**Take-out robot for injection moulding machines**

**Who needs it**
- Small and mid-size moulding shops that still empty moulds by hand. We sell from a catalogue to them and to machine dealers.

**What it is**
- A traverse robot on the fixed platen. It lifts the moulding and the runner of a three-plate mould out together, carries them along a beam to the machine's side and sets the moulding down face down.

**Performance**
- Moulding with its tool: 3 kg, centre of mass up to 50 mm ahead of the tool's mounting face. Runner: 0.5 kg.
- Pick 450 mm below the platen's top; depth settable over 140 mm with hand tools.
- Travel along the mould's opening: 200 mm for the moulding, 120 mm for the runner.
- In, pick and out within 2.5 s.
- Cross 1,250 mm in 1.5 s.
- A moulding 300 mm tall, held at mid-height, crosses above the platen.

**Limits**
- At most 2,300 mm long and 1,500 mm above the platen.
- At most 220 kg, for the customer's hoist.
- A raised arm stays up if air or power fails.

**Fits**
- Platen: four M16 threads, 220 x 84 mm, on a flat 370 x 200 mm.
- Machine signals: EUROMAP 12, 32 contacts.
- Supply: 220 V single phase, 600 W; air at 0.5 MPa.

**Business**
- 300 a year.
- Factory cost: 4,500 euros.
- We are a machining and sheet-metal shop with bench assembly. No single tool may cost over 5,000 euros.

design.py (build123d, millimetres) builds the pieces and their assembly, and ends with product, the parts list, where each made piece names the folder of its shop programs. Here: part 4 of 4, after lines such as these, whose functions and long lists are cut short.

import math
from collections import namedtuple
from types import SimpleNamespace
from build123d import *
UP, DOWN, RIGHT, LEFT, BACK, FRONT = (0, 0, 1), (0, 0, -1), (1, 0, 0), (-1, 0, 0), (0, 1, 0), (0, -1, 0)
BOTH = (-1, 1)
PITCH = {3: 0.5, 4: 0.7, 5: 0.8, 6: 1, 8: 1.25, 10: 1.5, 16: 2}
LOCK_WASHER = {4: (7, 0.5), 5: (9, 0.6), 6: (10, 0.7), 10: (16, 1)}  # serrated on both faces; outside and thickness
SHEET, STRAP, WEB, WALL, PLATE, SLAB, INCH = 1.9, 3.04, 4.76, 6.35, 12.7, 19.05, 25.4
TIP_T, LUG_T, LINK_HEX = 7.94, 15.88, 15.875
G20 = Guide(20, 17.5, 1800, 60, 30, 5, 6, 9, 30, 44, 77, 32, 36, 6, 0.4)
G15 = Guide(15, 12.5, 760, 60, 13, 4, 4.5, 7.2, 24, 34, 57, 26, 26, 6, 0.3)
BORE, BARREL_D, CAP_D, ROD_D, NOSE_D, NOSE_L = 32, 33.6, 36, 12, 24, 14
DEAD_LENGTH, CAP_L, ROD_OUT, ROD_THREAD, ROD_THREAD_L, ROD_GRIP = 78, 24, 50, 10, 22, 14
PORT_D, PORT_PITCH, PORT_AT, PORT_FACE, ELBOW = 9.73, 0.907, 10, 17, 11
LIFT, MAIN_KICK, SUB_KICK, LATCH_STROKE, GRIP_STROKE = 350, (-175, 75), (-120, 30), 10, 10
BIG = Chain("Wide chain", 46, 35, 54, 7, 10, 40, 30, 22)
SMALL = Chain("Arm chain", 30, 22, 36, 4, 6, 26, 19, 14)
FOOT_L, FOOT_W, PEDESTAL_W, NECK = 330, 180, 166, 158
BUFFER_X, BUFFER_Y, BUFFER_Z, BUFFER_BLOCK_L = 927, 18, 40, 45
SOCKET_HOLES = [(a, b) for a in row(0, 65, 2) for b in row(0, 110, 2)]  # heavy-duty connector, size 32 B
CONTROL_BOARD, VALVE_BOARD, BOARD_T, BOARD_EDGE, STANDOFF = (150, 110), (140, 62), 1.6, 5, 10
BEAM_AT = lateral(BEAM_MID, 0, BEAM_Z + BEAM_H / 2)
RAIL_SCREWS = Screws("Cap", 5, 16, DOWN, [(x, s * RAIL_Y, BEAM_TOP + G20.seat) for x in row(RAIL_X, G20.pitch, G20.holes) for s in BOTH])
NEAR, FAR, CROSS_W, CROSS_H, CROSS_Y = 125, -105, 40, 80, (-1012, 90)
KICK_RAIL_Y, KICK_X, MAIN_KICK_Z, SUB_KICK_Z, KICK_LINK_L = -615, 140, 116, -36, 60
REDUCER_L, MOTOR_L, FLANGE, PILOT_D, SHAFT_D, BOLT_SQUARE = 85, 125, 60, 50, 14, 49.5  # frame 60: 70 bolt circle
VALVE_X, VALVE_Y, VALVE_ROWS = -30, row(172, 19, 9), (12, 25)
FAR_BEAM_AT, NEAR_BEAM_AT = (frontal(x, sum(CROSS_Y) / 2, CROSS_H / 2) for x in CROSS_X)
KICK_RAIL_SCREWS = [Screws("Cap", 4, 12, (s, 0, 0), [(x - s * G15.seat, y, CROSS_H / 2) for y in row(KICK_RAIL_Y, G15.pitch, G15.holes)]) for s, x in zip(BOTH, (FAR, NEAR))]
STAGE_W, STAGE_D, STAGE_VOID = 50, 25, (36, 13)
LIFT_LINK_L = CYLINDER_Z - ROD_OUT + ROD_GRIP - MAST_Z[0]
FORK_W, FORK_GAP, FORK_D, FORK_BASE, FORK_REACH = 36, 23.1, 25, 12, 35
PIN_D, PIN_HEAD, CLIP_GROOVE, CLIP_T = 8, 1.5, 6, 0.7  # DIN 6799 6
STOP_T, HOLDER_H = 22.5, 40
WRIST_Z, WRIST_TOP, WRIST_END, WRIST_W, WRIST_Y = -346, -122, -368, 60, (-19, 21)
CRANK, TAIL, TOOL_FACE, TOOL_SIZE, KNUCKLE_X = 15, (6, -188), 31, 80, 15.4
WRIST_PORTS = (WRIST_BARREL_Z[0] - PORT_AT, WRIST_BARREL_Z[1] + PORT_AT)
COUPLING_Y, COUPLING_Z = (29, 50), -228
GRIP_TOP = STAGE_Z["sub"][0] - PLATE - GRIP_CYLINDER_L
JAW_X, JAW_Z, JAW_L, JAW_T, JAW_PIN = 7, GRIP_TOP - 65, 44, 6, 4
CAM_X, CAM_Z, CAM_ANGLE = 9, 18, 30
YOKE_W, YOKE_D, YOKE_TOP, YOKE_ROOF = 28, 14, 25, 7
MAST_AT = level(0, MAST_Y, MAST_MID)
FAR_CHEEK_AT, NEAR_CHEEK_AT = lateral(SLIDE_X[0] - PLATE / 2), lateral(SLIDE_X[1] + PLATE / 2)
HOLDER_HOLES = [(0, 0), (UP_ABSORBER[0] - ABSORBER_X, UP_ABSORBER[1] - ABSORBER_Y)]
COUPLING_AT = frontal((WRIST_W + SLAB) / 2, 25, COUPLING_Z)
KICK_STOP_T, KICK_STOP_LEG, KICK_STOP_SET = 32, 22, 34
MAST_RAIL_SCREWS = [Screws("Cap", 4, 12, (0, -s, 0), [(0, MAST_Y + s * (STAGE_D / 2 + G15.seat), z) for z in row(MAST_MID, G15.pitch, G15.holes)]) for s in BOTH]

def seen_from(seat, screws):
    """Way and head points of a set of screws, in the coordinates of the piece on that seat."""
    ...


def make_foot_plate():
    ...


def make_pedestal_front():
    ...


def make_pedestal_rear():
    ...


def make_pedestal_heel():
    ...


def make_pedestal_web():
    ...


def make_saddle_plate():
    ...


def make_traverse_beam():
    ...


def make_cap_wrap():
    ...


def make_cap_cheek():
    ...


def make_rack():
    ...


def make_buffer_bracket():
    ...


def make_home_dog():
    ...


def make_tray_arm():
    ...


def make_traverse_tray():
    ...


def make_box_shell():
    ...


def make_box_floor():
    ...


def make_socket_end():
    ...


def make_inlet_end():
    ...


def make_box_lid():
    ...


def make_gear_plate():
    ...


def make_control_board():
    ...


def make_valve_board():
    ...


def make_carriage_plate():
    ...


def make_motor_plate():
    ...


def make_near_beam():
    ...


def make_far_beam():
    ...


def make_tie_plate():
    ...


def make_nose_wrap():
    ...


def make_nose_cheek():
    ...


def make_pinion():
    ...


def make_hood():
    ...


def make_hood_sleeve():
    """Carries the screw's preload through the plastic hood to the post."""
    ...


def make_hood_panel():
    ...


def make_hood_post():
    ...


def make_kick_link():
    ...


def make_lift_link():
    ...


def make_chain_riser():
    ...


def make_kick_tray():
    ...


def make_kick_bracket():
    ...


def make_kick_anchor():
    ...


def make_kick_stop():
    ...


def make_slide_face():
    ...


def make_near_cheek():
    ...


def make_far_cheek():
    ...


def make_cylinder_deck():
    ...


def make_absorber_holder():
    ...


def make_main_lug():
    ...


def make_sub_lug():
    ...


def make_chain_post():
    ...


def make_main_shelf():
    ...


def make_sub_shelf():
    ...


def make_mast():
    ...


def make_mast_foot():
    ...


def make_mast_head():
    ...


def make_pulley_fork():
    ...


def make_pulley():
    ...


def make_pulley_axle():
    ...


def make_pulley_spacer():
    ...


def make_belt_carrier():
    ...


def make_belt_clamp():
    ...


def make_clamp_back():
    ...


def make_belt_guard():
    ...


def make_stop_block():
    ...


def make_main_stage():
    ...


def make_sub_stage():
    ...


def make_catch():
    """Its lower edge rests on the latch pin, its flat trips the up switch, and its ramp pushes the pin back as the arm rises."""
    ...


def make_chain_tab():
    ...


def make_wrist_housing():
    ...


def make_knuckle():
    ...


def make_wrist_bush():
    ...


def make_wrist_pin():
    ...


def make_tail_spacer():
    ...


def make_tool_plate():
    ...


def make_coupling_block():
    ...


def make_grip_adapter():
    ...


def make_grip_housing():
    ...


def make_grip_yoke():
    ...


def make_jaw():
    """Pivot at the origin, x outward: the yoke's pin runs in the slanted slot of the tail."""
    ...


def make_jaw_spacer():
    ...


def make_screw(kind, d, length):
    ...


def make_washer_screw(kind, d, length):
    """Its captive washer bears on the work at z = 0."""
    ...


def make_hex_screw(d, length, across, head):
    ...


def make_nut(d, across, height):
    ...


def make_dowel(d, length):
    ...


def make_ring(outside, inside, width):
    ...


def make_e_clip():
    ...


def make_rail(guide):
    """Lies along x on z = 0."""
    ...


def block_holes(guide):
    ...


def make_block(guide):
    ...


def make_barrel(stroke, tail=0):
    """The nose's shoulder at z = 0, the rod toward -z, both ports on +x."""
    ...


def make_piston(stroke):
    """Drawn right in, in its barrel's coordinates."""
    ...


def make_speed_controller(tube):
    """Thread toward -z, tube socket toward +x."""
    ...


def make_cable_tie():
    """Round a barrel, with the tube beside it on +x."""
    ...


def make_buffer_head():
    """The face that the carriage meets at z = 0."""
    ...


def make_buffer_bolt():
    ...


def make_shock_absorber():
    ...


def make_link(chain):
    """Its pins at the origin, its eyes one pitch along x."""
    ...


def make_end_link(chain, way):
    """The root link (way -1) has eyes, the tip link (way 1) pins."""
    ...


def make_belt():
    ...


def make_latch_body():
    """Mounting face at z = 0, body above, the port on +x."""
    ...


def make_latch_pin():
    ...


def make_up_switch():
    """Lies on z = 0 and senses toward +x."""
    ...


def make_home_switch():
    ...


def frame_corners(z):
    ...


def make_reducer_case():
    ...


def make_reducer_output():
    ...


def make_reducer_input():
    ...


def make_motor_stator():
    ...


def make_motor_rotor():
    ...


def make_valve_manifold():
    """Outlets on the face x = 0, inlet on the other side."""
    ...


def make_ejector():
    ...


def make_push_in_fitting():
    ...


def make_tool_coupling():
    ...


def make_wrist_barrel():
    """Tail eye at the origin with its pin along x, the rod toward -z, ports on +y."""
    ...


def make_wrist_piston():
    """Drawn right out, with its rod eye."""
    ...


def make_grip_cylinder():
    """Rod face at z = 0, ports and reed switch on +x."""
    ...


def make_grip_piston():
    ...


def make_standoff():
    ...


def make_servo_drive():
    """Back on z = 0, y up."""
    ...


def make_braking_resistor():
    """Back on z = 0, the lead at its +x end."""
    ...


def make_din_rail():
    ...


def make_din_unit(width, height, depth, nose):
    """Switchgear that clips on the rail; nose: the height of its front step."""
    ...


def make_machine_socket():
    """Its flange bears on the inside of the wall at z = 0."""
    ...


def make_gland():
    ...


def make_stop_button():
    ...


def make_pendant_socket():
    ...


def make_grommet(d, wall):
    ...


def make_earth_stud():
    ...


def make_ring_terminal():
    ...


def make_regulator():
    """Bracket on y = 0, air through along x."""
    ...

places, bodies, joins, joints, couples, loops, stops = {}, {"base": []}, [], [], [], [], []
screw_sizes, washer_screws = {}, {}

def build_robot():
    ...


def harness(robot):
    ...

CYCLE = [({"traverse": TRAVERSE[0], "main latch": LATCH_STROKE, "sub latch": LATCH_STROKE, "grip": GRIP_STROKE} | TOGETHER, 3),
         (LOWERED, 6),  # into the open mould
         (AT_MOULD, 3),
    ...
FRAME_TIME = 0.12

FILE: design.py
def show(chains):
    now, steps = {axis: 0 for goal, frames in CYCLE for axis in goal}, []
    for goal, frames in CYCLE:
        for frame in range(1, frames + 1):
            share = (1 - math.cos(math.pi * frame / frames)) / 2
            move = {axis: round(now[axis] + (value - now[axis]) * share, 3) for axis, value in goal.items()}
            for axis in goal.keys() & chains.keys():
                move.update(chains[axis].pose(move[axis] * {"traverse": 1, "kick": -1, "lift": -2}[axis.split()[-1]]))
            steps.append({"move": move, "seconds": FRAME_TIME, "steady": True})
        now.update(goal)
    return steps


# ---- What each piece is

WHITE, BRIGHT, BLACK = "#eceef1 paint", "aluminium", "#22242c plastic"
MADE = {("mild steel S235", WHITE): ["Foot plate", "Pedestal front", "Pedestal rear", "Pedestal heel", "Pedestal web", "Saddle plate", "Traverse beam",
                                     "Tray arm", "Chain riser", "Chain post", "Main shelf", "Sub shelf", "Chain tab"],
        ("steel DC01", WHITE): ["Cap wrap", "Cap cheek", "Nose wrap", "Nose cheek", "Traverse tray", "Kick tray", "Box shell", "Box floor", "Socket end", "Inlet end",
                                "Box lid", "Hood panel"],
        ("structural steel S355", "zinc steel"): ["Catch"],
        ("aluminium 6063-T6", WHITE): ["Near beam", "Far beam"],
        ("aluminium 6063-T6", BRIGHT): ["Mast", "Main stage", "Sub stage", "Wrist housing"],
        ("aluminium 5052-H32", WHITE): ["Belt guard"],
        ("aluminium 6061-T6", BRIGHT): ["Buffer bracket", "Gear plate", "Carriage plate", "Tie plate", "Hood post", "Kick bracket", "Kick anchor", "Slide face", "Near cheek",
                                        "Far cheek", "Cylinder deck", "Absorber holder", "Main lug", "Sub lug", "Mast foot", "Mast head", "Pulley fork", "Pulley",
                                        "Belt carrier", "Belt clamp", "Clamp back", "Motor plate", "Kick stop", "Knuckle", "Coupling block", "Grip adapter"],
        ("aluminium 6061-T6", "#7d8074 metal"): ["Tool plate", "Grip housing", "Grip yoke", "Stop block"],
        ("steel C45", "blackened steel"): ["Rack", "Pinion", "Jaw"],
        ("free-cutting steel 11SMnPb30", "zinc steel"): ["Home dog", "Kick link", "Lift link"],
        ("free-cutting steel 11SMnPb30", "blackened steel"): ["Pulley axle", "Wrist pin", "Hood sleeve"],
        ("brass C360", "brass"): ["Pulley spacer", "Tail spacer", "Jaw spacer"],
        ("phosphor bronze", "bronze"): ["Wrist bush"],
        ("ABS", "#eceef1 plastic"): ["Hood"],
        ("FR4", "green plastic"): ["Control board", "Valve board"]}


def thread(male, d, pitch, way, length, *starts):
    return [{"male": male, "d": d, "pitch": pitch, "from": start, "to": Vector(start) + Vector(way) * length} for start in starts]


def bought(name, material, finish, grams, *threads):
    return {"bought": name, "material": material, "finish": finish, "grams": grams, **({"threads": sum(threads, [])} if threads else {})}


def rail_seat(seat, guide, *sets):
    """The threads under a rail keep the rail's pitch over its whole length."""
    ends = [seen_from(seat, screws) for screws in sets]
    return {"general": "ISO 2768-mK", "features": [{"at": head + way * (guide.seat + 2), "d": guide.screw, "position": guide.zone} for way, heads in ends for head in heads]}


def catalogue():
    origin = (0, 0, 0)
    pieces = {name: {"folder": name.lower().replace(" ", "_"), "material": material, "finish": finish} for (material, finish), names in MADE.items() for name in names}
    for name, (kind, d, length) in screw_sizes.items():
        pieces[name] = {"bought": f"{dict(Cap='ISO4762', Button='ISO7380', Set='ISO4026', Sunk='ISO10642', Hex='ISO4017')[kind]} M{d}x{length}", "finish": "blackened steel"}
    for name, (kind, d, length) in washer_screws.items():
        pieces[name] = bought(f"socket {kind.lower()} screw M{d}x{length} with captive serrated lock washer", "steel", "blackened steel", round(d * d * (length + 2 * d) / 160, 1),
                              thread(True, d, PITCH[d], DOWN, length - LOCK_WASHER[d][1], origin))
    pieces["Buffer bracket"]["threads"] = thread(False, 10, 1.5, UP, BUFFER_BLOCK_L, (0, BUFFER_Z, -BUFFER_BLOCK_L / 2))
    pieces["Absorber holder"]["threads"] = thread(False, 14, 1.5, UP, HOLDER_H, *[(x, y, -HOLDER_H / 2) for x, y in HOLDER_HOLES])
    pieces["Kick stop"]["threads"] = thread(False, 14, 1.5, UP, KICK_STOP_T, (NEAR_CHEEK_AT.origin.X - NEAR, 0, -KICK_STOP_T / 2))
    for name, length in (("Kick link", KICK_LINK_L), ("Lift link", LIFT_LINK_L)):
        pieces[name]["threads"] = thread(False, 8, 1.25, UP, 15, origin) + thread(False, ROD_THREAD, 1.25, DOWN, ROD_GRIP + 3, (0, 0, length))
    pieces["Pulley fork"]["threads"] = thread(False, 6, 1, BACK, FORK_BASE, (0, -FORK_REACH, -7), (0, -FORK_REACH, 7))
    for name, standard in {"Buffer nut": "ISO4032 M10", "Tension nut": "ISO4032 M6", "Rod nut": "ISO4035 M10x1.25", "Absorber nut": "ISO4035 M14x1.5",
                           "Switch nut": "ISO4035 M12x1", "Lock nut": "ISO10511 M4", "E-clip": "DIN6799 6", "Bearing outer": "BEARING 608", "Bearing inner": "BEARING 608",
                           "Crank pin": "ISO2338 8x45", "Cam pin": "ISO2338 4x14", "Jaw pin": "ISO2338 4x24", "Mains gland": "GLAND M16"}.items():
        pieces[name] = {"bought": standard}
    for name, guide, label, rail, block in (("Traverse", G20, "linear ball guide HGH20CA, rail 1800", 3980, 300), ("Arm", G15, "linear ball guide EGH15CA, rail 760", 950, 150)):
        pieces[name + " rail"] = bought(label, "steel", "#6d7072 metal", rail)
        pieces[name + " block"] = bought(label, "steel", "steel", block, thread(False, guide.screw, PITCH[guide.screw], DOWN, guide.depth, *block_holes(guide)))
    for name, stroke in (("Lift", LIFT), ("Main kick", MAIN_KICK[1] - MAIN_KICK[0]), ("Sub kick", SUB_KICK[1] - SUB_KICK[0])):
        label = f"double-acting air cylinder MA32x{stroke}, cushioned"
        ports = thread(False, PORT_D, PORT_PITCH, LEFT, 8, (PORT_FACE, 0, PORT_AT), (PORT_FACE, 0, stroke + DEAD_LENGTH - PORT_AT))
        pieces[name + " barrel"] = bought(label, "stainless steel", "#e4e6e8 metal", round(210 + 0.65 * stroke), thread(True, NOSE_D, 2, DOWN, NOSE_L, origin), ports)
        pieces[name + " piston"] = bought(label, "steel", "chrome", round(120 + 0.89 * stroke), thread(True, ROD_THREAD, 1.25, UP, ROD_THREAD_L, (0, 0, -ROD_OUT)))
    for chain, label, grams in ((BIG, "cable chain 25x38, pitch 46", 38), (SMALL, "cable chain 15x28, pitch 30", 11)):
        for part in ("link", "root", "tip"):
            pieces[f"{chain.name} {part}"] = bought(label, "PA6-GF30", BLACK, grams)
    stud = thread(True, PORT_D, PORT_PITCH, DOWN, 6, origin)
    reducer, motor = "planetary gearbox reducer PLF60, 5:1", "AC servo motor 220 V 400 W, frame 60, with 17-bit encoder"
    stopper = "stopper bolt M10 with a bonded polyurethane head"
    latch, wrist, grip = "spring-extended latch air cylinder 20x10 with pull knob", "double-acting air cylinder 32x30 with tail eye and rod eye", "free-mount air cylinder 20x10 with reed switch"
    return pieces | {
        "Reducer case": bought(reducer, "steel", BRIGHT, 700, thread(False, 5, 0.8, UP, 12, *frame_corners(0)), thread(False, 5, 0.8, DOWN, 12, *frame_corners(REDUCER_L))),
        "Reducer output": bought(reducer, "steel", "steel", 270),
        "Reducer input": bought(reducer, "steel", "steel", 130),
        "Motor stator": bought(motor, "steel", "black paint", 1000),
        "Motor rotor": bought(motor, "steel", "steel", 350),
        "Speed controller": bought("elbow speed controller G1/8, tube 6", "PBT", BLACK, 20, stud),
        "Wrist speed controller": bought("elbow speed controller G1/8, tube 4", "PBT", BLACK, 20, stud),
        "Push-in fitting": bought("push-in fitting G1/8, tube 6", "brass", "nickel", 10, stud),
        "Tool coupling": bought("self-sealing quick coupling G1/8", "brass", "brass", 35, stud),
        "Vacuum ejector": bought("in-line vacuum ejector G1/8, nozzle 0.7, with vacuum switch 24 V, NPN", "PBT", "white plastic", 15, stud),
        "Cable tie": bought("cable tie 9 x 200", "PA6", BLACK, 2),
        "Buffer bolt": bought(stopper, "steel", "zinc steel", 70, thread(True, 10, 1.5, UP, 97, (0, 0, 38))),
        "Buffer head": bought(stopper, "TPU", "#b8932f plastic", 13),
        "Shock absorber": bought("hydraulic shock absorber M14x1.5, stroke 16, 25 J", "steel", "blackened steel", 80, thread(True, 14, 1.5, DOWN, 96, (0, 0, -10))),
        "Belt": bought("timing belt 16 T10/1460, steel cords", "TPU", "#c9c9c2 plastic", 110),
        "Latch body": bought(latch, "aluminium", BRIGHT, 150, thread(False, 4, 0.7, UP, 10, *[(11 * a, 11 * b, 0) for a in BOTH for b in BOTH])),
        "Latch pin": bought(latch, "steel", "chrome", 95),
        "Wrist barrel": bought(wrist, "stainless steel", BRIGHT, 210, thread(False, PORT_D, PORT_PITCH, FRONT, 8, *[(0, PORT_FACE, z) for z in WRIST_PORTS])),
        "Wrist piston": bought(wrist, "steel", "chrome", 130),
        "Grip cylinder": bought(grip, "aluminium", BRIGHT, 100),
        "Grip piston": bought(grip, "steel", "chrome", 25, thread(True, 6, 1, DOWN, YOKE_ROOF, (0, 0, JAW_Z + CAM_Z + YOKE_TOP - GRIP_TOP))),
        "Up switch": bought("inductive proximity switch 18 x 18, 24 V, NPN", "PBT", "#d4541e plastic", 30),
        "Home switch": bought("inductive proximity switch M12, 8 mm, 24 V, NPN", "brass", "nickel", 25, thread(True, 12, 1, UP, 42, origin)),
        "Valve manifold": bought("manifold with nine 5/2 solenoid valves, 24 V 2.5 W, with fittings, silencers and two blanking plugs", "aluminium", BRIGHT, 1900, thread(False, PORT_D, PORT_PITCH, RIGHT, 8, (0, 0, VALVE_ROWS[1]))),
        "Filter regulator": bought("air filter regulator G1/4 with gauge and bracket", "aluminium", "grey paint", 420),
        "Standoff": bought("hexagon standoff M3x10", "brass", "brass", 2, thread(True, 3, 0.5, DOWN, 5, origin), thread(False, 3, 0.5, DOWN, 6, (0, 0, STANDOFF))),
        "Servo drive": bought("servo drive 220 V, 2.8 A, 8.5 A peak", "PC-ABS V0", "dark grey plastic", 1000),
        "Braking resistor": bought("aluminium-housed braking resistor 50 ohm 60 W, with leads", "aluminium", BRIGHT, 160),
        "DIN rail": bought("mounting rail TS 35x7.5", "steel", "zinc steel", 60),
        "Circuit breaker": bought("two-pole circuit breaker C10, with rail clip", "PA6 V0", "white plastic", 220),
        "Contactor": bought("contactor 9 A, coil 24 V, with rail clip", "PA6 V0", "grey plastic", 350),
        "Power supply": bought("power supply 230 V to 24 V 3.2 A, with rail clip", "aluminium", BRIGHT, 510),
        "Earth terminal": bought("earth terminal block, with rail clip", "PA6 V0", "green plastic", 40),
        "Machine socket": bought("32-pole connector, EUROMAP 12", "PC V0", "light grey plastic", 260, thread(False, 4, 0.7, DOWN, 6, *[(a, b, 0) for a, b in SOCKET_HOLES])),
        "Stop button": bought("emergency stop button 22 mm, two NC contacts", "PA6", "red plastic", 50, thread(True, 22, 1, DOWN, 12, origin)),
        "Pendant socket": bought("M12 panel socket, eight poles, 2 A, mounting thread M16x1.5", "zinc", "nickel", 15, thread(True, 16, 1.5, DOWN, 12, origin)),
        "Panel nut M16": bought("panel nut M16x1.5", "brass", "nickel", 5, thread(False, 16, 1.5, UP, 4, origin)),
        "Panel nut M22": bought("panel nut M22x1", "PA6", BLACK, 3, thread(False, 22, 1, UP, 5, origin)),
        "Weld nut": bought("weld nut DIN 929 M4", "steel", "steel", 1, thread(False, 4, 0.7, UP, 3.5, origin)),
        "Earth stud": bought("earth weld stud M4x10", "steel", "copper", 1, thread(True, 4, 0.7, UP, 9, (0, 0, 1))),
        "Ring terminal": bought("crimp ring terminal M4", "copper", "tin", 1),
        "Hose grommet": bought("open grommet 22", "rubber", "black rubber", 2),
        "Grommet": bought("open grommet 44", "rubber", "black rubber", 6)}


if __name__ == "__main__":
    robot = build_robot()

    def copies(name, piece):
        return [place * piece for place in places[name]]

    assembly = Compound(children=[
        *copies("Foot plate", make_foot_plate()),  # Foot plate
        *copies("Pedestal web", make_pedestal_web()),  # Pedestal web
        *copies("Pedestal heel", make_pedestal_heel()),  # Pedestal heel
        *copies("Pedestal front", make_pedestal_front()),  # Pedestal front
        *copies("Pedestal rear", make_pedestal_rear()),  # Pedestal rear
        *copies("Saddle plate", make_saddle_plate()),  # Saddle plate
        *copies("Traverse beam", make_traverse_beam()),  # Traverse beam
        *copies("Traverse rail", make_rail(G20)),  # Traverse rail
        *copies("Traverse block", make_block(G20)),  # Traverse block
        *copies("Rack", make_rack()),  # Rack
        *copies("Home dog", make_home_dog()),  # Home dog
        *copies("Cap wrap", make_cap_wrap()),  # Cap wrap
        *copies("Cap cheek", make_cap_cheek()),  # Cap cheek
        *copies("Buffer bracket", make_buffer_bracket()),  # Buffer bracket
        *copies("Buffer bolt", make_buffer_bolt()),  # Buffer bolt
        *copies("Buffer head", make_buffer_head()),  # Buffer head
        *copies("Buffer nut", make_nut(10, 16, 8.4)),  # Buffer nut
        *copies("Tray arm", make_tray_arm()),  # Tray arm
        *copies("Traverse tray", make_traverse_tray()),  # Traverse tray
        *copies("Filter regulator", make_regulator()),  # Filter regulator
        *copies("Box shell", make_box_shell()),  # Box shell
        *copies("Box floor", make_box_floor()),  # Box floor
        *copies("Inlet end", make_inlet_end()),  # Inlet end
        *copies("Socket end", make_socket_end()),  # Socket end
        *copies("Weld nut", make_nut(4, 9, 3.5)),  # Weld nut
        *copies("Earth stud", make_earth_stud()),  # Earth stud
        *copies("Ring terminal", make_ring_terminal()),  # Ring terminal
        *copies("Lock nut", make_nut(4, 7, 5)),  # Lock nut
        *copies("Grommet", make_grommet(44, SHEET)),  # Grommet
        *copies("Gear plate", make_gear_plate()),  # Gear plate
        *copies("Mains gland", make_gland()),  # Mains gland
        *copies("Panel nut M16", make_nut(16, 20, 4)),  # Panel nut M16
        *copies("Stop button", make_stop_button()),  # Stop button
        *copies("Panel nut M22", make_nut(22, 27, 5)),  # Panel nut M22
        *copies("Pendant socket", make_pendant_socket()),  # Pendant socket
        *copies("Machine socket", make_machine_socket()),  # Machine socket
        *copies("DIN rail", make_din_rail()),  # DIN rail
        *copies("Circuit breaker", make_din_unit(36, 82, 75, 45)),  # Circuit breaker
        *copies("Contactor", make_din_unit(45, 78, 90, 48)),  # Contactor
        *copies("Power supply", make_din_unit(40, 125, 118, 90)),  # Power supply
        *copies("Earth terminal", make_din_unit(12, 56, 52, 40)),  # Earth terminal
        *copies("Servo drive", make_servo_drive()),  # Servo drive
        *copies("Standoff", make_standoff()),  # Standoff
        *copies("Control board", make_control_board()),  # Control board
        *copies("Braking resistor", make_braking_resistor()),  # Braking resistor
        *copies("Carriage plate", make_carriage_plate()),  # Carriage plate
        *copies("Far beam", make_far_beam()),  # Far beam
        *copies("Arm rail", make_rail(G15)),  # Arm rail
        *copies("Near beam", make_near_beam()),  # Near beam
        *copies("Kick tray", make_kick_tray()),  # Kick tray
        *copies("Motor plate", make_motor_plate()),  # Motor plate
        *copies("Reducer case", make_reducer_case()),  # Reducer case
        *copies("Reducer output", make_reducer_output()),  # Reducer output
        *copies("Reducer input", make_reducer_input()),  # Reducer input
        *copies("Pinion", make_pinion()),  # Pinion
        *copies("Motor stator", make_motor_stator()),  # Motor stator
        *copies("Motor rotor", make_motor_rotor()),  # Motor rotor
        *copies("Home switch", make_home_switch()),  # Home switch
        *copies("Switch nut", make_nut(12, 18, 6)),  # Switch nut
        *copies("Chain riser", make_chain_riser()),  # Chain riser
        *copies("Valve manifold", make_valve_manifold()),  # Valve manifold
        *copies("Vacuum ejector", make_ejector()),  # Vacuum ejector
        *copies("Valve board", make_valve_board()),  # Valve board
        *copies("Mast", make_mast()),  # Mast
        *copies("Arm block", make_block(G15)),  # Arm block
        *copies("Stop block", make_stop_block()),  # Stop block
        *copies("Mast foot", make_mast_foot()),  # Mast foot
        *copies("Mast head", make_mast_head()),  # Mast head
        *copies("Pulley fork", make_pulley_fork()),  # Pulley fork
        *copies("Tension nut", make_nut(6, 10, 5.2)),  # Tension nut
        *copies("Pulley", make_pulley()),  # Pulley
        *copies("Bearing outer", make_ring(22, 12.7, 7)),  # Bearing outer
        *copies("Bearing inner", make_ring(12.5, 8, 7)),  # Bearing inner
        *copies("Pulley spacer", make_pulley_spacer()),  # Pulley spacer
        *copies("Belt", make_belt()),  # Belt
        *copies("Pulley axle", make_pulley_axle()),  # Pulley axle
        *copies("E-clip", make_e_clip()),  # E-clip
        *copies("Main stage", make_main_stage()),  # Main stage
        *copies("Hose grommet", make_grommet(22, (STAGE_D - STAGE_VOID[1]) / 2)),  # Hose grommet
        *copies("Belt carrier", make_belt_carrier()),  # Belt carrier
        *copies("Belt clamp", make_belt_clamp()),  # Belt clamp
        *copies("Catch", make_catch()),  # Catch
        *copies("Chain tab", make_chain_tab()),  # Chain tab
        *copies("Arm chain tip", make_end_link(SMALL, 1)),  # Arm chain tip
        *copies("Slide face", make_slide_face()),  # Slide face
        *copies("Absorber holder", make_absorber_holder()),  # Absorber holder
        *copies("Shock absorber", make_shock_absorber()),  # Shock absorber
        *copies("Absorber nut", make_nut(14, 21, 7)),  # Absorber nut
        *copies("Far cheek", make_far_cheek()),  # Far cheek
        *copies("Near cheek", make_near_cheek()),  # Near cheek
        *copies("Cylinder deck", make_cylinder_deck()),  # Cylinder deck
        *copies("Clamp back", make_clamp_back()),  # Clamp back
        *copies("Latch body", make_latch_body()),  # Latch body
        *copies("Latch pin", make_latch_pin()),  # Latch pin
        *copies("Up switch", make_up_switch()),  # Up switch
        *copies("Chain post", make_chain_post()),  # Chain post
        *copies("Main shelf", make_main_shelf()),  # Main shelf
        *copies("Arm chain root", make_end_link(SMALL, -1)),  # Arm chain root
        *copies("Lift barrel", make_barrel(LIFT)),  # Lift barrel
        *copies("Lift piston", make_piston(LIFT)),  # Lift piston
        *copies("Rod nut", make_nut(10, 16, 5)),  # Rod nut
        *copies("Lift link", make_lift_link()),  # Lift link
        *copies("Speed controller", make_speed_controller(6)),  # Speed controller
        *copies("Cable tie", make_cable_tie()),  # Cable tie
        *copies("Belt guard", make_belt_guard()),  # Belt guard
        *copies("Sub stage", make_sub_stage()),  # Sub stage
        *copies("Sub shelf", make_sub_shelf()),  # Sub shelf
        *copies("Wrist housing", make_wrist_housing()),  # Wrist housing
        *copies("Wrist barrel", make_wrist_barrel()),  # Wrist barrel
        *copies("Wrist piston", make_wrist_piston()),  # Wrist piston
        *copies("Crank pin", make_dowel(PIN_D, 45)),  # Crank pin
        *copies("Knuckle", make_knuckle()),  # Knuckle
        *copies("Wrist bush", make_wrist_bush()),  # Wrist bush
        *copies("Tool plate", make_tool_plate()),  # Tool plate
        *copies("Tail spacer", make_tail_spacer()),  # Tail spacer
        *copies("Wrist pin", make_wrist_pin()),  # Wrist pin
        *copies("Wrist speed controller", make_speed_controller(4)),  # Wrist speed controller
        *copies("Coupling block", make_coupling_block()),  # Coupling block
        *copies("Push-in fitting", make_push_in_fitting()),  # Push-in fitting
        *copies("Tool coupling", make_tool_coupling()),  # Tool coupling
        *copies("Grip adapter", make_grip_adapter()),  # Grip adapter
        *copies("Grip yoke", make_grip_yoke()),  # Grip yoke
        *copies("Jaw", make_jaw()),  # Jaw
        *copies("Cam pin", make_dowel(JAW_PIN, YOKE_D)),  # Cam pin
        *copies("Grip cylinder", make_grip_cylinder()),  # Grip cylinder
        *copies("Grip piston", make_grip_piston()),  # Grip piston
        *copies("Grip housing", make_grip_housing()),  # Grip housing
        *copies("Jaw spacer", make_jaw_spacer()),  # Jaw spacer
        *copies("Jaw pin", make_dowel(JAW_PIN, 24)),  # Jaw pin
        *copies("Main lug", make_main_lug()),  # Main lug
        *copies("Sub lug", make_sub_lug()),  # Sub lug
        *copies("Sub kick barrel", make_barrel(SUB_KICK[1] - SUB_KICK[0], 22)),  # Sub kick barrel
        *copies("Sub kick piston", make_piston(SUB_KICK[1] - SUB_KICK[0])),  # Sub kick piston
        *copies("Kick link", make_kick_link()),  # Kick link
        *copies("Kick anchor", make_kick_anchor()),  # Kick anchor
        *copies("Kick stop", make_kick_stop()),  # Kick stop
        *copies("Kick bracket", make_kick_bracket()),  # Kick bracket
        *copies("Main kick barrel", make_barrel(MAIN_KICK[1] - MAIN_KICK[0], 22)),  # Main kick barrel
        *copies("Main kick piston", make_piston(MAIN_KICK[1] - MAIN_KICK[0])),  # Main kick piston
        *copies("Hood panel", make_hood_panel()),  # Hood panel
        *copies("Tie plate", make_tie_plate()),  # Tie plate
        *copies("Nose wrap", make_nose_wrap()),  # Nose wrap
        *copies("Nose cheek", make_nose_cheek()),  # Nose cheek
        *copies("Wide chain root", make_end_link(BIG, -1)),  # Wide chain root
        *copies("Wide chain tip", make_end_link(BIG, 1)),  # Wide chain tip
        *copies("Wide chain link", make_link(BIG)),  # Wide chain link
        *copies("Arm chain link", make_link(SMALL)),  # Arm chain link
        *copies("Hood post", make_hood_post()),  # Hood post
        *copies("Hood", make_hood()),  # Hood
        *copies("Hood sleeve", make_hood_sleeve()),  # Hood sleeve
        *copies("Box lid", make_box_lid()),  # Box lid
        *copies("Button screw M4x8", make_screw("Button", 4, 8)),  # Button screw M4x8
        *copies("Button screw M4x10", make_screw("Button", 4, 10)),  # Button screw M4x10
        *copies("Button screw M4x12", make_screw("Button", 4, 12)),  # Button screw M4x12
        *copies("Cap screw M3x6", make_screw("Cap", 3, 6)),  # Cap screw M3x6
        *copies("Cap screw M3x25", make_screw("Cap", 3, 25)),  # Cap screw M3x25
        *copies("Cap screw M4x10", make_screw("Cap", 4, 10)),  # Cap screw M4x10
        *copies("Cap screw M4x12", make_screw("Cap", 4, 12)),  # Cap screw M4x12
        *copies("Cap screw M4x16", make_screw("Cap", 4, 16)),  # Cap screw M4x16
        *copies("Cap screw M4x18", make_screw("Cap", 4, 18)),  # Cap screw M4x18
        *copies("Cap screw M4x20", make_screw("Cap", 4, 20)),  # Cap screw M4x20
        *copies("Cap screw M4x25", make_screw("Cap", 4, 25)),  # Cap screw M4x25
        *copies("Cap screw M4x30", make_screw("Cap", 4, 30)),  # Cap screw M4x30
        *copies("Cap screw M4x60", make_screw("Cap", 4, 60)),  # Cap screw M4x60
        *copies("Cap screw M5x12", make_screw("Cap", 5, 12)),  # Cap screw M5x12
        *copies("Cap screw M5x16", make_screw("Cap", 5, 16)),  # Cap screw M5x16
        *copies("Cap screw M5x20", make_screw("Cap", 5, 20)),  # Cap screw M5x20
        *copies("Cap screw M5x30", make_screw("Cap", 5, 30)),  # Cap screw M5x30
        *copies("Cap screw M6x16", make_screw("Cap", 6, 16)),  # Cap screw M6x16
        *copies("Cap screw M6x20", make_screw("Cap", 6, 20)),  # Cap screw M6x20
        *copies("Cap screw M6x25", make_screw("Cap", 6, 25)),  # Cap screw M6x25
        *copies("Cap screw M6x35", make_screw("Cap", 6, 35)),  # Cap screw M6x35
        *copies("Cap screw M8x25", make_screw("Cap", 8, 25)),  # Cap screw M8x25
        *copies("Hex screw M6x60", make_hex_screw(6, 60, 10, 4)),  # Hex screw M6x60
        *copies("Set screw M5x6", make_screw("Set", 5, 6)),  # Set screw M5x6
        *copies("Sunk screw M5x16", make_screw("Sunk", 5, 16)),  # Sunk screw M5x16
        *copies("Sunk screw M5x25", make_screw("Sunk", 5, 25)),  # Sunk screw M5x25
        *copies("Sunk screw M5x30", make_screw("Sunk", 5, 30)),  # Sunk screw M5x30
        *copies("Button screw M4x6 with lock washer", make_washer_screw("Button", 4, 6)),  # Button screw M4x6 with lock washer
        *copies("Button screw M4x8 with lock washer", make_washer_screw("Button", 4, 8)),  # Button screw M4x8 with lock washer
        *copies("Button screw M5x12 with lock washer", make_washer_screw("Button", 5, 12)),  # Button screw M5x12 with lock washer
        *copies("Cap screw M4x10 with lock washer", make_washer_screw("Cap", 4, 10)),  # Cap screw M4x10 with lock washer
        *copies("Cap screw M5x10 with lock washer", make_washer_screw("Cap", 5, 10)),  # Cap screw M5x10 with lock washer
        *copies("Cap screw M6x12 with lock washer", make_washer_screw("Cap", 6, 12)),  # Cap screw M6x12 with lock washer
        *copies("Cap screw M10x20 with lock washer", make_washer_screw("Cap", 10, 20)),  # Cap screw M10x20 with lock washer
    ])

    main, sub = robot.arms["main"], robot.arms["sub"]
    product = {
        "name": "A-series single-servo traverse robot, telescopic twin arm",
        "yearly": 300,
        "part_of": "injection moulding machine",
        "pieces": catalogue(),
        "tolerances": {"Traverse beam": rail_seat(BEAM_AT, G20, RAIL_SCREWS), "Mast": rail_seat(MAST_AT, G15, *MAST_RAIL_SCREWS),
                       "Far beam": rail_seat(FAR_BEAM_AT, G15, KICK_RAIL_SCREWS[0]), "Near beam": rail_seat(NEAR_BEAM_AT, G15, KICK_RAIL_SCREWS[1])},
        "bodies": bodies, "joins": joins, "joints": joints, "couples": couples, "loops": loops, "stops": stops,
        # Traverse: 1.27 N m and 3000 rpm, through 5:1 at 95% to a pinion of 24 mm radius.
        # Air: rated at 0.5 MPa, peak at 0.6 MPa, on the piston's rod side; the wrist lifts on the full bore, and a latch loses 25 N to its spring.
        "drives": [{"joint": "traverse", "by": ["Motor stator-1", "Motor rotor-1"], "rated": 250, "peak": 750, "speed": 1500},
                   {"joint": "main kick", "by": main.kick, "rated": 345, "peak": 414, "speed": 500},
                   {"joint": "main lift", "by": main.lift, "rated": 345, "peak": 414, "speed": 800},
                   {"joint": "wrist", "by": robot.wrist, "rated": 5.7, "peak": 6.8, "speed": 220},
                   {"joint": "sub kick", "by": sub.kick, "rated": 345, "peak": 414, "speed": 500},
                   {"joint": "sub lift", "by": sub.lift, "rated": 345, "peak": 414, "speed": 800},
                   {"joint": "grip", "by": robot.grip, "rated": 130, "peak": 158, "speed": 100},
                   {"joint": "main latch", "by": main.latch, "rated": 90, "peak": 115, "speed": 100},
                   {"joint": "sub latch", "by": sub.latch, "rated": 90, "peak": 115, "speed": 100}],
        "tools": [{"on": "Tool plate-1", "at": main.point(0, -TOOL_FACE - TIP_T, WRIST_Z), "payload_kg": 3},
                  {"on": "Grip housing-1", "at": sub.point(0, 0, JAW_Z - JAW_L + 10), "payload_kg": 0.5}],
        # Mains, 220 V 4 A: gland, breaker C10, then the 24 V supply and, through the contactor, the servo drive; earth to the rail's terminal, the drive and the studs on box and lid.
        # Servo drive, 2.8 A and 8.5 A peak: motor cable 4 x 0.75 and encoder cable through the traverse chain; command cable from the control board; braking resistor on its bus.
        # 24 V 3.2 A from the supply, fused at 2 A on the control board: 5 V 0.5 A for the processor, contactor coil, nine valve coils of 0.1 A, five switches.
        # Stop chain, 24 V 1.1 A, from the control board's stop plug and back: stop button, the pendant's stop button, the machine's emergency stop (socket pins 1 and 9).
        # It feeds the contactor's coil and the valves, so each of the three cuts the drive and lets the latches fall in. Both buttons' second contacts, in series, stop the machine (pins 19 and 27).
        # Valve coils: drivers on the control board, trunk cable, valve board, valve cable. Home, two up, grip and vacuum switches: valve board, trunk, inputs.
        # Moulding machine: relay contacts and inputs on the control board to the 32-pole socket. Pendant: 24 V, serial line and its two stop contacts to its socket.
        # Air, 0.5 MPa: filter regulator, 10 mm hose through the traverse chain, manifold, 6 and 4 mm tubes through the kick and arm chains.
        "cables": harness(robot),
        # Screws, cylinder noses and rod links go in with medium threadlocker, and the G1/8 threads with sealant
        "order": robot.order,
        "show": show(robot.chains),
        "stands": False, "mounted": ["Foot plate-1"],  # four M16 bolts, which are left out, hold the foot on the fixed platen
        "edge": [0, -1, FOOT_W / 2],  # the arms dip in front of the platen
        "carries": [{"on": ["Tool plate-1"], "newtons": 30}],
        "spec": {"grams": 170000, "volts": 220, "watts": 600,
                 "flows": [{"of": "air", "bar": 5, "bore": 4, "in": main.point(COUPLING_AT.origin.X, y, COUPLING_Z + 25),
                            "out": main.point(COUPLING_AT.origin.X, y, COUPLING_Z - 45)} for y in COUPLING_Y]},
    }
